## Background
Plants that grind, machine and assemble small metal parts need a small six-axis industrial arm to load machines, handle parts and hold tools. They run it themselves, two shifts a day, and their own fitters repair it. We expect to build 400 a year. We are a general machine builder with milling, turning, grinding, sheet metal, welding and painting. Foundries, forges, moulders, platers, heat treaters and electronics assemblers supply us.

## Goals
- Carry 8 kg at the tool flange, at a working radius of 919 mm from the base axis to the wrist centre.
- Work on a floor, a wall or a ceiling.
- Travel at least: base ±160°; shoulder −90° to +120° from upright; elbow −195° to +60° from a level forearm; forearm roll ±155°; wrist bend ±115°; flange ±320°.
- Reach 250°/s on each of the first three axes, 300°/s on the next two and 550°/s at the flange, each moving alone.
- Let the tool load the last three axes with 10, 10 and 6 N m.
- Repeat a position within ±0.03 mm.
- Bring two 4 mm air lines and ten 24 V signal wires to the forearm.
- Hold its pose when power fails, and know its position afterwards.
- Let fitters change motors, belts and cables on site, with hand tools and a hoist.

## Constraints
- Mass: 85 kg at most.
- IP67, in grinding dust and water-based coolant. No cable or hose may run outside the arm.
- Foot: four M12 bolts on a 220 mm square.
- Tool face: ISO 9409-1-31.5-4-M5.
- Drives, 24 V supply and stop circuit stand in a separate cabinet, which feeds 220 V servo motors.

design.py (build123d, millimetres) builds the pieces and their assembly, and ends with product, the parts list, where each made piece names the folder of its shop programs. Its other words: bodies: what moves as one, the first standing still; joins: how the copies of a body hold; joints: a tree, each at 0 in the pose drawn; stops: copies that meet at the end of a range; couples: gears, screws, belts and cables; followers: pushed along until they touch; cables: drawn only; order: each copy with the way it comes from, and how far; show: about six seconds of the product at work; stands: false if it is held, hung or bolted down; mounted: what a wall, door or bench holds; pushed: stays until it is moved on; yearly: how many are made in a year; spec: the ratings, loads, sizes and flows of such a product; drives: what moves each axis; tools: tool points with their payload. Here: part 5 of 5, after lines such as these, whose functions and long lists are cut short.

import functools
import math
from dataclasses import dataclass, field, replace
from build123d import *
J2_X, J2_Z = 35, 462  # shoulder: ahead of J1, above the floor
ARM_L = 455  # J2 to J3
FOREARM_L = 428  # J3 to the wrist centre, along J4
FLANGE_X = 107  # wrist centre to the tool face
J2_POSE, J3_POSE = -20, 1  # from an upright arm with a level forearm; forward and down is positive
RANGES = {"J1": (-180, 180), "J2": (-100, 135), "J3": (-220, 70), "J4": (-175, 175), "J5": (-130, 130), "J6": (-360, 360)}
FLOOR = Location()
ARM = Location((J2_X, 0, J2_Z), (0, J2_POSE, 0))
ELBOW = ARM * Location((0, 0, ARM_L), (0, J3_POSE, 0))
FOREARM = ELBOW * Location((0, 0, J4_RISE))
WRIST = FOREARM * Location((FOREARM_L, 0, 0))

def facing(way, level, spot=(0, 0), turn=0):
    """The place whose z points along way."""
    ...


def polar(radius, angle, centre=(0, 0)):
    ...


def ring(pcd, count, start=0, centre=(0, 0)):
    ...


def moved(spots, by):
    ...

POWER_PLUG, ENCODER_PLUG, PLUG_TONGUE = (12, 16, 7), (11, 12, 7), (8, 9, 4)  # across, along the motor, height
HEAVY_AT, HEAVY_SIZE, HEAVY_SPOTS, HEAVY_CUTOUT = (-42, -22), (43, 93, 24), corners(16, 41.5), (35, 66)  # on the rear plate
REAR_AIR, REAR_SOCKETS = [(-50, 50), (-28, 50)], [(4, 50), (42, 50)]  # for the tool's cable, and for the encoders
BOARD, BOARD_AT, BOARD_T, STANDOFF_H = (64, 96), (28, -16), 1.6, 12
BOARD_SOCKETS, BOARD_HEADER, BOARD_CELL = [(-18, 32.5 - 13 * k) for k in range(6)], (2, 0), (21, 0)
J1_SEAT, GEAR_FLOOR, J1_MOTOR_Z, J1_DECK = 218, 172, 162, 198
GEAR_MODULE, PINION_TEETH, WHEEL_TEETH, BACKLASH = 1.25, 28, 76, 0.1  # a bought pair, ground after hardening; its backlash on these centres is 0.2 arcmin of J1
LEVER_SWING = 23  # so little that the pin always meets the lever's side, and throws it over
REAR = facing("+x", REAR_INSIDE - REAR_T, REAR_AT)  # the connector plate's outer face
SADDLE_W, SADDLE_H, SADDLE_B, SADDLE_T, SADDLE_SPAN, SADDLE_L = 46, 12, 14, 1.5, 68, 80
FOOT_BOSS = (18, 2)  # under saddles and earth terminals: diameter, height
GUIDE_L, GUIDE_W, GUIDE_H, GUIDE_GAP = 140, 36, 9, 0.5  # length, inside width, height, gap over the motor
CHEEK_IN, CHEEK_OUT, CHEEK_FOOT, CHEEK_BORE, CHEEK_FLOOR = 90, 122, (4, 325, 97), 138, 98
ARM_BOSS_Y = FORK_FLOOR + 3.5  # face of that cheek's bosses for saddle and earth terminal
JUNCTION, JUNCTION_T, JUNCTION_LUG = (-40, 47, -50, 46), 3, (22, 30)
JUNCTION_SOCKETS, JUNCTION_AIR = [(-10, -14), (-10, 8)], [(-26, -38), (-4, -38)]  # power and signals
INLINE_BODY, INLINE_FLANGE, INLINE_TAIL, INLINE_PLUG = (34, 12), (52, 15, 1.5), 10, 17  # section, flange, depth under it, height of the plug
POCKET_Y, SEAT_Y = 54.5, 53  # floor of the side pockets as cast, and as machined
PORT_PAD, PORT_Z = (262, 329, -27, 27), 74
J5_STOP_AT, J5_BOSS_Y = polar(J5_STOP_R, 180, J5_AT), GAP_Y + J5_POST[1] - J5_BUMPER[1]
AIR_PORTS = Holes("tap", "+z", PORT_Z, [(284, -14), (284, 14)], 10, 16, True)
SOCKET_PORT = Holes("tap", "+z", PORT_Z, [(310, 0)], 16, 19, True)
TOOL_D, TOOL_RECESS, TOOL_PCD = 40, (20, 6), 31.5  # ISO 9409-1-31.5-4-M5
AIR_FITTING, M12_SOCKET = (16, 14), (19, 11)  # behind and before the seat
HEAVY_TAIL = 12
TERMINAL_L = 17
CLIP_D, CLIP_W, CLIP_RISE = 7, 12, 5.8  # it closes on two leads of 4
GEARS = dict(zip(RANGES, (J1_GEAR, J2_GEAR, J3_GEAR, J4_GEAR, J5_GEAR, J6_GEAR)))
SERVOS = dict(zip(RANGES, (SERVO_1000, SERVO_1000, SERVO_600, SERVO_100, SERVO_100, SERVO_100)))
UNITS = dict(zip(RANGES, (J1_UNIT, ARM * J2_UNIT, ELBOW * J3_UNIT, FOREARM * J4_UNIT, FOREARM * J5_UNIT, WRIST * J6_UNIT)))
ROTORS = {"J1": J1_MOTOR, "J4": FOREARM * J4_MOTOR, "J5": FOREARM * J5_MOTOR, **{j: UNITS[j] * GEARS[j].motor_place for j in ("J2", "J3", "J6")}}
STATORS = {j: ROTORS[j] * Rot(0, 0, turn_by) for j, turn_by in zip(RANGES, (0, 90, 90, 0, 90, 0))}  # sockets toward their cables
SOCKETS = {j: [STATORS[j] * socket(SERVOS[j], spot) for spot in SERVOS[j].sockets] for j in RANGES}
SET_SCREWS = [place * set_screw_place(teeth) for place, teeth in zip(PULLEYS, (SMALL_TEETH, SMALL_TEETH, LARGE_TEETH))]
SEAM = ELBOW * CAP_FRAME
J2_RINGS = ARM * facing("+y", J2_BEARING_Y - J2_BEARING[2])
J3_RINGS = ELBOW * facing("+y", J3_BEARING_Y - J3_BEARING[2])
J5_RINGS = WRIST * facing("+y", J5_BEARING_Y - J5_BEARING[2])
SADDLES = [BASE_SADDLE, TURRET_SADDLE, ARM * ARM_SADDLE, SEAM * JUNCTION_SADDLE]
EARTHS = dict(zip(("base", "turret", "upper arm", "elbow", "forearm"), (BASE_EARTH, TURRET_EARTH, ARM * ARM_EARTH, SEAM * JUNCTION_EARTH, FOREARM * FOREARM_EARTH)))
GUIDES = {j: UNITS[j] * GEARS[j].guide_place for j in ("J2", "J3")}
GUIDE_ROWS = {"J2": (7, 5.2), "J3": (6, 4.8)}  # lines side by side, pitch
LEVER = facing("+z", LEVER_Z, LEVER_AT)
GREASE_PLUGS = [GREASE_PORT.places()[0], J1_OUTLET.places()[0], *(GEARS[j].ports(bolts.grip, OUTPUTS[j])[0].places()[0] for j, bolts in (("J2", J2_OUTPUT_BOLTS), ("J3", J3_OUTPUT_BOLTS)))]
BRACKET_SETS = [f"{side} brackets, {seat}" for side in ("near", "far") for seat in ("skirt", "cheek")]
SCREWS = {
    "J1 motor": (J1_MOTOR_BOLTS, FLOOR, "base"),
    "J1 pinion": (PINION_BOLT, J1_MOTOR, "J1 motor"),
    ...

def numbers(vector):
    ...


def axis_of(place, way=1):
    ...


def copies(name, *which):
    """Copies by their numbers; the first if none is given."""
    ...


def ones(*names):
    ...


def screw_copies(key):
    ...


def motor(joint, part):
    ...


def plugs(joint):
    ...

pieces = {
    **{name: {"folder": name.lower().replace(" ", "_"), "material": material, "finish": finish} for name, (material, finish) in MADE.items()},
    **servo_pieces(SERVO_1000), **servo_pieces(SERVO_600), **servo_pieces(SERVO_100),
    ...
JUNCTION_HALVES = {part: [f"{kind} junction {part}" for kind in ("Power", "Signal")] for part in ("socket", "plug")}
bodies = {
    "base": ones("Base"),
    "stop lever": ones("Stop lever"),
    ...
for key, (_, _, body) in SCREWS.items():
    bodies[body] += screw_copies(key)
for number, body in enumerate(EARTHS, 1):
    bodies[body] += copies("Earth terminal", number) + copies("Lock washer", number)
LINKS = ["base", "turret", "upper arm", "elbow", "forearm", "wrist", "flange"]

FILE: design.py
AXES = dict(zip(RANGES, (FLOOR, ARM * facing("+y", 0), ELBOW * facing("+y", 0), UNITS["J4"], WRIST * facing("+y", 0), UNITS["J6"])))
POSE = {"J2": J2_POSE, "J3": J3_POSE}
HOSTS = dict(zip(RANGES, ("base", "upper arm", "elbow", "elbow", "forearm", "wrist")))  # the link that each drive rides in
RATINGS = dict(zip(RANGES, ((258, 470, 335), (320, 612, 280), (123, 260, 370), (17, 50, 345), (16, 34, 375), (7, 23, 650))))  # rated and peak N m, degrees a second
TOOL = (WRIST * Pos(FLANGE_X, 0, 0)).position
PAYLOAD = 8


def hinge(name, on, moves, place, **more):
    return {"name": name, "type": "hinge", "on": on, "moves": moves, "at": numbers(place.position), "axis": axis_of(place), **more}


def geared(joint, follower, way):
    return {"follows": follower, "drive": joint, "ratio": way * GEARS[joint].ratio, "between": ones(f"{joint} reducer input", f"{joint} reducer output"), "unit": True}


joints = [
    *(hinge(j, on, moves, AXES[j], range=[limit - POSE.get(j, 0) for limit in RANGES[j]]) for j, on, moves in zip(RANGES, LINKS, LINKS[1:])),
    *(hinge(f"{j} input", HOSTS[j], f"{j} input", UNITS[j]) for j in ("J1", "J4", "J5")),
    *(hinge(f"{j} motor", HOSTS[j], f"{j} motor", ROTORS[j]) for j in RANGES),
    hinge("stop lever", "base", "stop lever", LEVER, range=[-LEVER_SWING, LEVER_SWING]),
]
couples = [
    geared("J1", "J1 input", 1), geared("J2", "J2 motor", -1), geared("J3", "J3 motor", -1), geared("J4", "J4 input", -1), geared("J5", "J5 input", 1), geared("J6", "J6 motor", -1),
    {"follows": "J1 motor", "drive": "J1 input", "ratio": -WHEEL_TEETH / PINION_TEETH, "between": ones("J1 pinion", "J1 wheel")},
    {"follows": "J4 motor", "drive": "J4 input", "between": ["Motor pulley-1", "J4 pulley-1"], "belt": "J4 belt-1"},
    {"follows": "J5 motor", "drive": "J5 input", "between": ["Motor pulley-2", "J5 pulley-1"], "belt": "J5 belt-1"},
]
OUTPUT_PINS = dict(zip(RANGES, copies("Dowel", 5, 6, 7) + copies("Small dowel", 1, 2, 3)))
PRESSED = {
    "Base-1": ones("J1 seal", "Small seal") + copies("Stop post", 1, 2),
    "Connector plate-1": copies("Standoff", 1, 2, 3, 4),  # clinched
    "Turret-1": ones("Stop pin"),
    "Upper arm-1": ones("J2 seal") + copies("Dowel", 1, 2) + copies("Stop post", 3),
    "Elbow-1": ones("J3 seal") + copies("Dowel", 3, 4) + copies("Stop post", 4, 5),
    **{f"Stop post-{k}": [bumper] for k, bumper in enumerate(copies("Lever bumper", 1, 2) + copies("Bumper", 1, 2, 3), 1)},
    **{f"{j} reducer output-1": [pin] for j, pin in OUTPUT_PINS.items()},
    **{f"{socket_name}-1": ones(plug) for socket_name, plug in zip(*JUNCTION_HALVES.values())},  # pushed in and latched
    "Nose-1": ones("J4 seal"),
    "Forearm-1": ones("J4 cable tube", "J5 stop post"),
    "J5 stop post-1": ones("J5 bumper"),
    "Wrist-1": copies("Small seal", 2),
    "Wrist nose-1": copies("Small seal", 3),
    **{motor(j, part): [plug] for j in RANGES for part, plug in zip((SERVOS[j].power_on, "encoder"), plugs(j))},  # pushed in and latched
}
GLUED = {
    **{f"{host}-1": ones(f"{j} bearing outer ring") for j, host in (("J2", "Upper arm"), ("J3", "Elbow"), ("J5", "Wrist"))},  # with retaining compound
    "Base-1": copies("Saddle pad", 5),
    "Turret-1": ones("J1 wear sleeve") + copies("Saddle pad", 6),
    "Loose cheek-1": copies("Saddle pad", 7),
    "Junction plate-1": copies("Saddle pad", 8),
    "Forearm-1": ones("J4 wear sleeve"),
    **{f"Cable saddle-{k}": copies("Saddle pad", k) for k in (1, 2, 3, 4)},
}
TIED = {"Cable guide-1": copies("J2 tie", 1, 2), "Cable guide-2": copies("J3 tie", 1, 2), "J4 cable tube-1": ones("J4 tie"), motor("J6", "stator"): copies("J6 tie", 1), motor("J6", "brake"): copies("J6 tie", 2)}


# ---------------------------------------------------------------- order of assembly
def put(names, place=None, travel=0, way=1):
    """From along the z of place."""
    return {"put": names, **({"from": axis_of(place, way), "travel": travel} if place else {})}


def screw(key, travel=60):
    bolts, frame, _ = SCREWS[key]
    return put(screw_copies(key), frame * bolts.places()[0], travel)


def cover(key, *names, travel=60):
    """Gasket, cover and screws, all from the side of the screws."""
    return [*({**screw(key, travel), "put": [name]} for name in names), screw(key, travel)]


def group(name, place, travel, *steps, way=1):
    return [{"group": name, "steps": list(steps)}, put(["@" + name], place, travel, way)]


def servo_steps(joint):
    return [put([motor(joint, part) for part in ("stator", "rotor", "brake", "encoder")]), put(plugs(joint), SOCKETS[joint][0], 20)]


def reducer_steps(joint, with_pin=True):
    return [put(ones(*(f"{joint} reducer {part}" for part in ("housing", "output", "input")))), *[put([OUTPUT_PINS[joint]], UNITS[joint], 30)] * with_pin,
            {"put": ones(f"{joint} O-ring"), "in_place": "opened"}]  # stretched over the pilot


def tie_step(joint, *which):
    return {"put": copies(f"{joint} tie", *which), "in_place": "tied"}


def adapter_steps(joint):
    return [put(ones(f"{joint} adapter"), UNITS[joint], 40, -1), screw(f"{joint} adapter")]


def coaxial_motor(joint, travel=60):
    return [*group(f"{joint} servo", UNITS[joint], travel, *servo_steps(joint), way=-1), screw(f"{joint} motor", 180), screw(f"{joint} input", 80)]


def coaxial_drive(joint, travel, *last):
    return group(f"{joint} drive", UNITS[joint], travel, *reducer_steps(joint), *adapter_steps(joint), *coaxial_motor(joint), *last)


def earth_steps(body, travel=60):
    number = list(EARTHS).index(body) + 1
    return cover(f"{body} earth", f"Earth terminal-{number}", f"Lock washer-{number}", travel=travel)


def belt_motor(joint, carrier, number, travel, way):
    shaft = ROTORS[joint]
    return group(f"{joint} servo", shaft, travel, *servo_steps(joint), put(ones(carrier), shaft, 40), screw(f"{joint} motor", 120),
                 put(copies("Motor pulley", number), shaft, 40), put(copies("Set screw", number), SET_SCREWS[number - 1], 30), way=way)


def belt_step(joint):
    return {"put": ones(f"{joint} belt"), "in_place": "wound"}  # endless: slipped over its pulleys while the motor is slack


def saddle_steps(key, number, travel=60):
    place = SADDLES[number - 1]
    return [put(copies("Saddle pad", number + len(SADDLES)), place, travel), *group(key, place, travel, put(copies("Cable saddle", number)), put(copies("Saddle pad", number), place, 20, -1)), screw(key, travel)]


def bearing_steps(joint, rings, seal):
    return [put(ones(*(f"{joint} bearing {part}" for part in ("outer ring", "balls", "inner ring"))), rings, 100, -1), put([seal], rings, 80, -1)]


ACROSS, ALONG = facing("+y", 0), FOREARM * facing("+x", 0)
order = [
    put(ones("Base")),
    put(ones("Small seal") + copies("Stop post", 1, 2), FLOOR, 120),
    put(copies("Lever bumper", 1, 2), FLOOR, 40), put(ones("Stop lever"), FLOOR, 60), put(ones("Shoulder screw"), FLOOR, 60),
    *group("J1 servo", FLOOR, 220, *servo_steps("J1"), put(ones("J1 pinion"), FLOOR, 50), put(ones("End washer"), FLOOR, 30), screw("J1 pinion"), way=-1), screw("J1 motor", 200),
    *group("J1 gear", FLOOR, 120, *reducer_steps("J1"), put(ones("J1 wheel"), FLOOR, 40, -1), screw("J1 wheel")), screw("J1 flange"),
    put(ones("Grease plug"), ACROSS, 40), put(ones("J1 seal"), FLOOR, 60),
    *group("turret", FLOOR, 80, put(ones("Turret")), put(ones("J1 wear sleeve", "Stop pin"), FLOOR, 60, -1), put(copies("Buffer", 1, 2), FLOOR, 40), *(screw(key, 80) for key in BRACKET_SETS),
           put(copies("Grease plug", 2), GREASE_PLUGS[1], 40)),
    screw("J1 output", 320), put(ones("Tube O-ring"), FLOOR, 320), *cover("J1 tube", "J1 cable tube-1", travel=420), *cover("deck lid", "Deck gasket-1", "Deck lid-1", travel=260),
    *group("upper arm", ARM, 260, put(ones("Upper arm")), *bearing_steps("J2", J2_RINGS, "J2 seal-1"), put(copies("Dowel", 1, 2), ACROSS, 60, -1),
           put(copies("Stop post", 3), ACROSS, 90), put(ones("Bumper"), ACROSS, 80),
           *group("J2 gear", ACROSS, 130, *reducer_steps("J2", with_pin=False), *adapter_steps("J2")), screw("J2 flange", 120)),
    put([OUTPUT_PINS["J2"]], ACROSS, 60), put(ones("J2 hub"), ACROSS, 70), screw("J2 output", 80), screw("J2 hub"),
    *coaxial_motor("J2", 200), *cover("J2 guide", "Cable guide-1", travel=170), put(copies("Grease plug", 3) + ones("Access plug"), ACROSS, 40), put(ones("J2 trunnion"), ACROSS, 110, -1), screw("J2 trunnion"),
    *group("elbow", ACROSS, 280, put(ones("Elbow")), *bearing_steps("J3", J3_RINGS, "J3 seal-1"), put(copies("Stop post", 4, 5), ACROSS, 50), put(copies("Bumper", 2, 3), ACROSS, 40),
           put(copies("Dowel", 3, 4), ALONG, 40), *coaxial_drive("J3", 220, *cover("J3 guide", "Cable guide-2", travel=170)), screw("J3 flange"), way=-1),
    screw("J3 output"), put(copies("Grease plug", 4) + copies("Access plug", 2), ACROSS, 40), put(ones("Loose cheek"), ACROSS, 100, -1), screw("loose cheek", 100), *cover("J3 trunnion", "J3 trunnion-1", travel=80),
    *group("nose", ALONG, 120, put(ones("Nose")), *group("J4 gear", ALONG, 120, *reducer_steps("J4"), put(ones("J4 pulley"), ALONG, 40, -1), screw("J4 pulley")), screw("J4 flange"),
           *belt_motor("J4", "Motor bracket", 1, 90, -1), belt_step("J4"), screw("J4 bracket", 40), put(ones("J4 seal"), ALONG, 40)),
    screw("nose", 150), *group("forearm", ALONG, 130, put(ones("Forearm")), put(ones("J4 wear sleeve", "J4 cable tube"), ALONG, 40, -1)),
    screw("J4 output", 280), tie_step("J4"), *cover("crotch lid", "Crotch gasket-1", "Crotch lid-1", travel=190),
    put(copies("Forearm air fitting", 1, 2) + ones("Forearm user socket", "Test plug"), FOREARM, 60),
    *belt_motor("J5", "Motor plate", 2, 190, 1),
    put(ones("J5 stop post"), ACROSS, 60, -1), *cover("J5 stop", "Keeper washer-1"), put(ones("J5 bumper"), ACROSS, 20),
    put(ones("Wrist"), ALONG, 160), *group("J5 gear", ACROSS, 120, *reducer_steps("J5")), screw("J5 flange", 100), screw("J5 output", 190),
    *bearing_steps("J5", J5_RINGS, "Small seal-2"), put(ones("J5 trunnion"), ACROSS, 120, -1), screw("J5 trunnion", 100),
    put(ones("J5 pulley"), ACROSS, 90), put(copies("Set screw", 3), SET_SCREWS[2], 100), belt_step("J5"), screw("J5 plate", 100),
    *coaxial_drive("J6", 160, tie_step("J6", 1, 2)), put(ones("Tool flange"), ALONG, 40), screw("J6 output"),
    *group("wrist nose", ALONG, 60, put(ones("Wrist nose")), put(copies("Small seal", 3), ALONG, 30)), screw("J6 flange"),
    *cover("clip", "P-clip-1", travel=100), *saddle_steps("arm saddle", 3), *saddle_steps("turret saddle", 2), *saddle_steps("base saddle", 1, 200),
    tie_step("J2", 1, 2), tie_step("J3", 1, 2), *earth_steps("base", 200), *earth_steps("turret"), *earth_steps("upper arm"), *earth_steps("forearm"),
    *group("junction", SEAM, 60, put(ones("Junction plate")), put(ones(*JUNCTION_HALVES["socket"]) + copies("Junction air fitting", 1, 2), SEAM, 40), screw("junction sockets"),
           put(copies("Air fitting nut", 3, 4), SEAM, 40, -1), *earth_steps("elbow")),
    screw("junction plate"), put(ones(*JUNCTION_HALVES["plug"]), SEAM, 30), *saddle_steps("elbow saddle", 4),
    *cover("near forearm cover", "Forearm gasket-1", "Forearm cover-1", travel=100), *cover("far forearm cover", "Forearm gasket-2", "Forearm cover-2", travel=100),
    *cover("nose lid", "Nose gasket-1", "Nose lid-1"), *cover("elbow cap", "Cap gasket-1", "Elbow cap-1", travel=120),
    *cover("near arm cover", "Arm gasket-1", "Arm cover-1"), *cover("far arm cover", "Arm gasket-2", "Arm cover-2"),
    *cover("near shoulder cover", "Shoulder gasket-1", "Near shoulder cover-1", travel=80), *cover("far shoulder cover", "Shoulder gasket-2", "Far shoulder cover-1", travel=80),
    put(ones("Connector gasket"), REAR, 60, -1),
    *group("connector plate", REAR, 80, put(ones("Connector plate")), put(copies("Standoff", 1, 2, 3, 4), REAR, 30, -1), *cover("heavy connector", "Heavy connector-1"),
           put(copies("Rear air fitting", 1, 2) + ones("Rear user socket", "Encoder socket"), REAR, 50, -1), put(copies("Air fitting nut", 1, 2) + copies("Socket nut", 1, 2), REAR, 40),
           *cover("board", "Encoder board-1"), way=-1),
    screw("connector plate"),
    *cover("near side lid", "Side gasket-1", "Side lid-1", travel=90), *cover("far side lid", "Side gasket-2", "Side lid-2", travel=90), *cover("bottom lid", "Bottom gasket-1", "Bottom lid-1"),
]

# ---------------------------------------------------------------- harness
# Each line is a bunch of loose ETFE cores, greased in a thin sleeve, as is usual inside robots: it has no jacket, and takes the twist of J1 and J4. The sleeves are dry where they are clamped.
# Diameters, in the order in which the lines keep their places; the last leave the bundle first.
LINES = {"user": 5, "air 1": 4, "air 2": 4, "J6 power": 4, "J6 encoder": 4, "J5 power": 4, "J5 encoder": 4, "earth": 3, "J4 power": 4, "J4 encoder": 4,
         "J3 power": 5, "J3 encoder": 4, "J2 power": 5.5, "J2 encoder": 4, "J1 power": 5.5, "J1 encoder": 4}
BEND = 3.6  # radius, in diameters
J1_SLOTS = [(0, 0), *ring(2, 6), *ring(2 * math.sqrt(3), 6, 30), (2, 0)]
J4_SLOTS = [*J1_SLOTS[:7], polar(1.5, 30)]


def nested(count):
    """Slots of the lines in a saddle, whose pads press the two rows into each other."""
    half = count // 2
    return [(k % half - (half - 1) / 2 + (k // half - 0.5) / 2, (k // half - 0.5) * 0.45) for k in range(count)]


SADDLE_PITCH = 6.2
BASE_RUN, TURRET_RUN, ARM_RUN = J1_MOTOR_Z - SADDLE_H / 2, *(-land - SADDLE_H / 2 for land in (CHEEK_FLOOR + FOOT_BOSS[1], ARM_BOSS_Y))  # midway between the pads
J2_LOOP_Y, J3_LOOP_Y = -150, -122
J2_RISE, J3_RISE = (SERVOS[j].frame / 2 + GUIDE_GAP + SADDLE_T + GUIDE_ROWS[j][1] for j in GUIDES)
# Corners of the bundle: body, frame, point, direction of its rows, lines in a row (or their slots), pitch, lines still in it.
# At J2 and J3 a free loop runs from the saddle across the axis to the ties on the guide; the motors' own leads follow it, and turn back inside the link.
# The loops are 240 and 215 long, and their ends are never more than 190 and 180 apart.
BACK, Y = (-1, 0, 0), (0, 1, 0)
TRUNK = [
    ("base", FLOOR, (-146, 0, 130), Y, 7, 6, 14),
    ("base", FLOOR, (-104, 0, BASE_RUN), Y, nested(14), SADDLE_PITCH, 14),
    ("base", FLOOR, (-55, 0, BASE_RUN), Y, nested(14), SADDLE_PITCH, 14),
    ("base", FLOOR, (-52, 0, 95), Y, 7, 5.6, 14),
    ("base", FLOOR, (0, 0, 95), Y, J1_SLOTS, 5.6, 14),
    ("base", FLOOR, (0, 0, 140), Y, J1_SLOTS, 5.6, 14),
    ("turret", FLOOR, (0, 0, 255), BACK, J1_SLOTS, 5.6, 14),
    ("turret", FLOOR, (0, 0, 299), BACK, 5, 5.4, 14),
    ("turret", FLOOR, (11, TURRET_RUN, 294), BACK, nested(14), SADDLE_PITCH, 14),
    ("turret", FLOOR, (12, TURRET_RUN, 350), BACK, nested(14), SADDLE_PITCH, 14),
    ("turret", FLOOR, (13, -141, 374), BACK, 7, 5.4, 14),
    ("turret", FLOOR, (-16, J2_LOOP_Y + 4, 434), BACK, 7, 5.2, 14),
    ("turret", FLOOR, (J2_X, J2_LOOP_Y, J2_Z), BACK, 7, 5.2, 14),
    ("upper arm", ARM, (0, J2_LOOP_Y, J2_RISE), BACK, *GUIDE_ROWS["J2"], 14),
    ("upper arm", ARM, (0, -92, J2_RISE), BACK, *GUIDE_ROWS["J2"], 14),
    ("upper arm", ARM, (0, -22, J2_RISE), BACK, *GUIDE_ROWS["J2"], 12),
    ("upper arm", ARM, (-24, -22, 168), BACK, 6, 5.4, 12),
    ("upper arm", ARM, (-18, ARM_RUN, 282), BACK, nested(12), SADDLE_PITCH, 12),
    ("upper arm", ARM, (-16, ARM_RUN, 346), BACK, nested(12), SADDLE_PITCH, 12),
    ("upper arm", ARM, (36, J3_LOOP_Y, 400), BACK, 6, 4.8, 12),
    ("upper arm", ARM, (0, J3_LOOP_Y, ARM_L), BACK, 6, 4.8, 12),
    ("elbow", ELBOW, (0, J3_LOOP_Y, J3_RISE), BACK, *GUIDE_ROWS["J3"], 12),
    ("elbow", ELBOW, (0, -70, J3_RISE), BACK, *GUIDE_ROWS["J3"], 12),
]
WRIST_TRUNK = [
    ("elbow", SEAM, (29, 0, JUNCTION_T + SADDLE_H / 2), Y, nested(10), SADDLE_PITCH, 10),
    ("elbow", SEAM, (67, 0, JUNCTION_T + SADDLE_H / 2), Y, nested(10), SADDLE_PITCH, 10),
    ("elbow", FOREARM, (68, 0, 0), Y, J4_SLOTS, 4.6, 8),
    ("elbow", FOREARM, (135, 0, 0), Y, J4_SLOTS, 4.6, 8),
    ("forearm", FOREARM, (250, 0, 0), Y, J4_SLOTS, 4.6, 8),
]


def at(frame, *spot):
    return (frame * Pos(*spot)).position


def in_trunk(line, trunk=TRUNK):
    """One line's corners, side by side with the others."""
    k, middles, path = list(LINES).index(line), [at(frame, *spot) for _, frame, spot, *_ in trunk], []
    ways = [(b - a).normalized() for a, b in zip(middles, middles[1:])]
    for (body, frame, _, rows, columns, pitch, count), middle, before, after in zip(trunk, middles, ways[:1] + ways, ways + ways[-1:]):
        if k < count:
            a, b = columns[k] if isinstance(columns, list) else (k % columns - (columns - 1) / 2, k // columns - (count - 1) // columns / 2)
            up = before.cross(at(frame, *rows) - frame.position).normalized()
            offset, mitre = (up.cross(before) * a + up * b) * pitch, before + after
            path.append((body, middle + offset - before * (offset.dot(mitre) / before.dot(mitre))))
    return path


def way_points(body, frame, *spots):
    return [(body, at(frame, *spot)) for spot in spots]


def into_plug(joint, encoder, side, *approach):
    """The end of a motor's cable: it comes from the front (1) or the rear (-1); approach is (across, out, along) from the plug's mouth."""
    plug = ENCODER_PLUG if encoder else POWER_PLUG
    across, level = SERVOS[joint].sockets[encoder]
    mouth = STATORS[joint] * Pos(across, SERVOS[joint].frame / 2 + plug[2] / 2, level + side * plug[1] / 2)
    return way_points(HOSTS[joint], mouth, *((a, b, side * c) for a, b, c in approach), (0, 0, 0))


def from_rear(spot, level, reach=46):
    return way_points("base", REAR, (*spot, level), (*spot, reach))


def onto_terminal(body, run, *approach):
    """The end of an earth wire; approach is (x, y, z) from the terminal's barrel."""
    return way_points(body, EARTHS[body] * Pos(-TERMINAL_L, 0, 2.2), *approach, (-run, 0, 0), (0, 0, 0))


def to_wrist(z):
    """Along the forearm's idle side, with a loop of 120 before the clip, which lets the J6 drive be drawn out."""
    low, clip = -POCKET_Y - 6.8, -J5_BOSS_Y - CLIP_RISE
    return way_points("forearm", FOREARM, (268, -z, z), (269, -14 - z, 27 + z), (288, low, 25 + z), (322 + z, low, 22 + z), (322 + z, low, -30 - z), (284 - z, low - 8, -30 - z), (284 - z, low - 10, z),
                      (322, low - 10, z), (340, clip, 0.8 * z), (370, clip, 0.8 * z), (394, -69, z), (FOREARM_L, -69, z))


def to_junction(line):
    """Out of the J3 guide, up to the underside of the junction plate; and from its upper side on toward the saddle."""
    body, last = in_trunk(line)[-1]
    if "air" in line:
        spot = JUNCTION_AIR[line.endswith("2")]
        under, over = at(SEAM, *spot, JUNCTION_T - AIR_FITTING[0]), way_points(body, SEAM, *((*spot, JUNCTION_T + AIR_FITTING[1] + rise) for rise in (0, 22)), (14, -18, 26))
    else:
        (x, y), (across, row) = JUNCTION_SOCKETS["encoder" in line or "user" in line], JUNCTION_POLES[line]
        under = at(SEAM, x + 4 + 10 * across, y + 2.6 * row, JUNCTION_T - INLINE_TAIL)
        over = way_points(body, SEAM, *((x + INLINE_BODY[0] / 2 + run, y + 2.6 * row, JUNCTION_T + 10 + 2.6 * across) for run in (0, 7)))
    return [(body, last + Vector(0, under.Y - last.Y, 0)), (body, under)], over


def laid(d, finish, path):
    """Straight runs through the corners, joined by arcs."""
    ways = [(b - a).normalized() for (_, a), (_, b) in zip(path, path[1:])]
    legs = [0, *(BEND * d * math.tan(math.radians(a.get_angle(b)) / 2) for a, b in zip(ways, ways[1:])), 0]
    shares = [min((b - a).length / (p + q + 0.2), 1) for (_, a), (_, b), p, q in zip(path, path[1:], legs, legs[1:])]
    through = [(*path[0], ways[0])]
    for (body, corner), before, after, leg, share in zip(path[1:], ways, ways[1:], legs[1:], map(min, shares, shares[1:])):
        through += [(body, corner - before * leg * share, before), (body, corner + after * leg * share, after)] if leg > 1 else [(body, corner, (before + after).normalized())]
    return {"d": d, "finish": finish, "through": [[body, numbers(spot), numbers(way)] for body, spot, way in (*through, (*path[-1], ways[-1]))]}


POLES = [(HEAVY_AT[0] + 7 * i, HEAVY_AT[1] + 17 * j) for j in (1, 0, -1) for i in (-1, 1)]
EARTH_POLES = [(HEAVY_AT[0] + 7 * i, HEAVY_AT[1] + 28) for i in (-1, 1)]
JUNCTION_POLES = {"user": (1, 1), "J6 encoder": (-1, -1), "J5 encoder": (1, -1), "J4 encoder": (-1, 1), "J6 power": (-1, -1), "J5 power": (-1, 1), "earth": (1, 1), "J4 power": (1, -1)}
BOARD_TOP = STANDOFF_H + BOARD_T
STARTS = {
    "user": from_rear(REAR_SOCKETS[0], M12_SOCKET[0]), "air 1": from_rear(REAR_AIR[0], AIR_FITTING[0]), "air 2": from_rear(REAR_AIR[1], AIR_FITTING[0]),
    "earth": from_rear(EARTH_POLES[1], HEAVY_TAIL, 36),
    **{f"{j} power": from_rear(pole, HEAVY_TAIL, 36) for j, pole in zip(list(RANGES)[::-1], POLES)},
    **{f"{j} encoder": from_rear(spot, BOARD_TOP, 40) for j, spot in zip(list(RANGES)[::-1], moved(BOARD_SOCKETS, BOARD_AT))},
}
ENDS = {
    "J3 power": way_points("elbow", ELBOW, (-9, -56, 48), (-42, -26, 42)) + into_plug("J3", 0, 1, (0, 0, 40)),
    "J3 encoder": way_points("elbow", ELBOW, (-14, -58, 46), (-48, -34, 34)) + into_plug("J3", 1, 1, (0, 0, 61)),
    "J2 power": way_points("upper arm", ARM, (-11, -50, 54), (-52, -18, 52)) + into_plug("J2", 0, 1, (0, 0, 70)),
    "J2 encoder": way_points("upper arm", ARM, (-16, -56, 53), (-44, -34, 50), (-62, -30, 14)) + into_plug("J2", 1, 1, (0, 0, 72)),
    "J1 power": way_points("base", FLOOR, (-110, 46, 76), (-20, 56, 88)) + into_plug("J1", 0, 1, (0, 0, 26)),
    "J1 encoder": way_points("base", FLOOR, (-110, 40, 88), (-20, 58, 106)) + into_plug("J1", 1, 1, (0, 0, 78)),
}
WRIST_ENDS = {
    "user": way_points("forearm", FOREARM, (267, 0, 0), (269, 0, 36), (*SOCKET_PORT.spots[0], 38), (*SOCKET_PORT.spots[0], PORT_Z - M12_SOCKET[0])),
    **{f"air {k + 1}": way_points("forearm", FOREARM, (266, y / 3, 3), (267, y, 30), (x, y, 48), (x, y, PORT_Z - AIR_FITTING[0])) for k, (x, y) in enumerate(AIR_PORTS.spots)},
    "J6 power": to_wrist(2.1) + into_plug("J6", 0, -1, (0, 0, 18)),
    "J6 encoder": to_wrist(-2.1) + into_plug("J6", 1, 1, (0, 0, 39)),
    "J5 power": into_plug("J5", 0, -1, (0, 0, 25)),
    "J5 encoder": into_plug("J5", 1, 1, (0, 0, 28)),
    "earth": way_points("forearm", FOREARM, (265, -5, 4), (265, -20, 33)) + onto_terminal("forearm", 44),
    "J4 power": way_points("elbow", ELBOW, (70, -10, 62), (92, -28, 24)) + into_plug("J4", 0, -1, (0, 0, 30)),
    "J4 encoder": way_points("elbow", ELBOW, (70, -4, 66), (94, -22, 20)) + into_plug("J4", 1, 1, (0, 0, 22)),
}
EARTH_RUN = in_trunk("earth")
RUNS = [
    *((line, STARTS[line] + in_trunk(line) + end) for line, end in ENDS.items()),
    *((line, STARTS[line] + in_trunk(line) + to_junction(line)[0]) for line in WRIST_ENDS if line != "earth"),
    *((line, to_junction(line)[1] + in_trunk(line, WRIST_TRUNK) + end) for line, end in WRIST_ENDS.items()),
    ("earth", from_rear(EARTH_POLES[0], HEAVY_TAIL, 100) + onto_terminal("base", 18)),
    ("earth", STARTS["earth"] + EARTH_RUN[:10] + onto_terminal("turret", 12)),
    ("earth", onto_terminal("turret", 12)[::-1] + EARTH_RUN[10:19] + onto_terminal("upper arm", 12)),
    ("earth", onto_terminal("upper arm", 12)[::-1] + EARTH_RUN[19:] + to_junction("earth")[0]),
    ("earth", to_junction("earth")[0][1:] + way_points("elbow", SEAM, (6, -11, -20), (10, 24, -16)) + onto_terminal("elbow", 18)),
]
COLOURS = {"air": "blue plastic", "power": "orange rubber", "encoder": "green rubber", "user": "grey rubber", "earth": "green and yellow plastic"}
HEADER_AT = moved([BOARD_HEADER], BOARD_AT)[0]


def colour(line):
    return next(finish for kind, finish in COLOURS.items() if kind in line)


product = {
    "name": "Six-axis industrial arm, 8 kg, 919 mm",
    "yearly": 400,
    "pieces": pieces,
    "bodies": bodies,
    "joins": [[piece, host, word] for word, hosts in (("press", PRESSED), ("glue", GLUED), ("tie", TIED)) for host, held in hosts.items() for piece in held],  # clamped faces with no gasket get flange sealant
    "joints": joints,
    "couples": couples,
    "followers": [{"joint": "stop lever", "between": ones("Stop lever", "Stop pin"), "pushed": True}],
    # The ranges of J1 to J6 are the controller's. J1, J2, J3 and J5 meet their stops one to two degrees beyond them, so only the lever's own stops are listed
    "stops": [{"joint": "stop lever", "at": side * LEVER_SWING, "between": ["Stop lever-1", bumper]} for side, bumper in zip((-1, 1), copies("Lever bumper", 1, 2))],
    "drives": [{"joint": j, "by": [motor(j, "stator"), motor(j, "rotor")], "rated": rated, "peak": peak, "speed": speed, "brake": True} for j, (rated, peak, speed) in RATINGS.items()],
    "tools": [{"on": "Tool flange-1", "at": numbers(TOOL), "payload_kg": PAYLOAD}],
    # Electrics. The cabinet, with main switch, breaker, six drives, the fused 24 V supply and the stop circuit, stands apart. Power comes in by the heavy connector, feedback by a screened socket of its own.
    #   220 V three-phase, one drive a motor, by the "power" cables: J1 5.7 A (limited to 10.3 A peak), J2 5.7 A (limited to 10.9 A) on 0.75 mm2 and 6 poles of 16 A; J3 3.9 A (limited to 8.2 A) on 0.5 mm2, J4 to J6 0.9 A (2.7 A) on 0.25 mm2, 12 poles of 10 A.
    #   24 V, 2.2 A, one brake output a motor and a common return, 7 poles: J1, J2 0.5 A; J3 0.3 A; J4 to J6 0.3 A; a pair in each "power" cable. The brakes close without power, and hold 2.0 times
    #   the static load at J2 and 1.9 times at J3; a keyed button in the cabinet opens them one by one.
    #   24 V, 0.22 A on two pins each way, and six RS-485 pairs, 16 pins: by the link cable to the encoder board; 15 m of it lose 0.4 V. The board steps this down to 5.1 V, 0.9 A, which goes through a 0.5 A fuse
    #   each by the "encoder" cables, 0.15 A each; J6, the farthest, gets 4.9 V. Their screens end on the board's screws.
    #   3.6 V, 0.3 mA from the board's lithium cell, through a resistor and a diode that stops it being charged, keeps the encoders' counts while the 5 V is off; a second cell is plugged in while it is changed.
    #   Earth: from the connector to its own housing and plate, and by 1.5 mm2 to a screw of its own in base, turret, upper arm, elbow and forearm. A core of each "power" cable earths the motor's case, and at J6 the wrist;
    #   those of J4 to J6 start from the elbow's screw.
    #   The stop button on pendant and cabinet has the drives brake the arm; then it opens both safe-torque-off channels of all drives and the brakes' 24 V (stop category 1).
    #   For the tool: 12 cores of 1.5 A at 24 V and two air tubes, from the rear plate to the top of the forearm. The arm has no fan, and no sensors but the encoders.
    "cables": [
        *(laid(LINES[line], colour(line), path) for line, path in RUNS),
        laid(6, COLOURS["encoder"], from_rear(REAR_SOCKETS[1], M12_SOCKET[0], 62) + from_rear(HEADER_AT, BOARD_TOP, 62)[::-1]),
    ],
    "order": order,
    "show": [
        {"move": {"J1": -40, "J2": 65, "J3": 5, "J5": 39}, "seconds": 1.2},
        {"move": {"J2": 25, "J3": 0, "J5": 70}, "seconds": 0.7},
        {"move": {"J1": 145, "J4": 90, "J5": -45, "J6": 200}, "seconds": 1.5},
        {"move": {"J2": 60, "J3": 20, "J4": 0, "J5": 29, "J6": -180}, "seconds": 1.3},
        {"move": {"J1": 0, "J2": 0, "J3": 0, "J5": 0, "J6": 0}, "seconds": 1.3},
    ],
    "stands": False,
    "mounted": ones("Base"),
    "spec": {"grams": 85000, "ip": 67, "mates": [["Base-1", "holes 220"], ["Tool flange-1", f"PCD {TOOL_PCD}"]]},
}
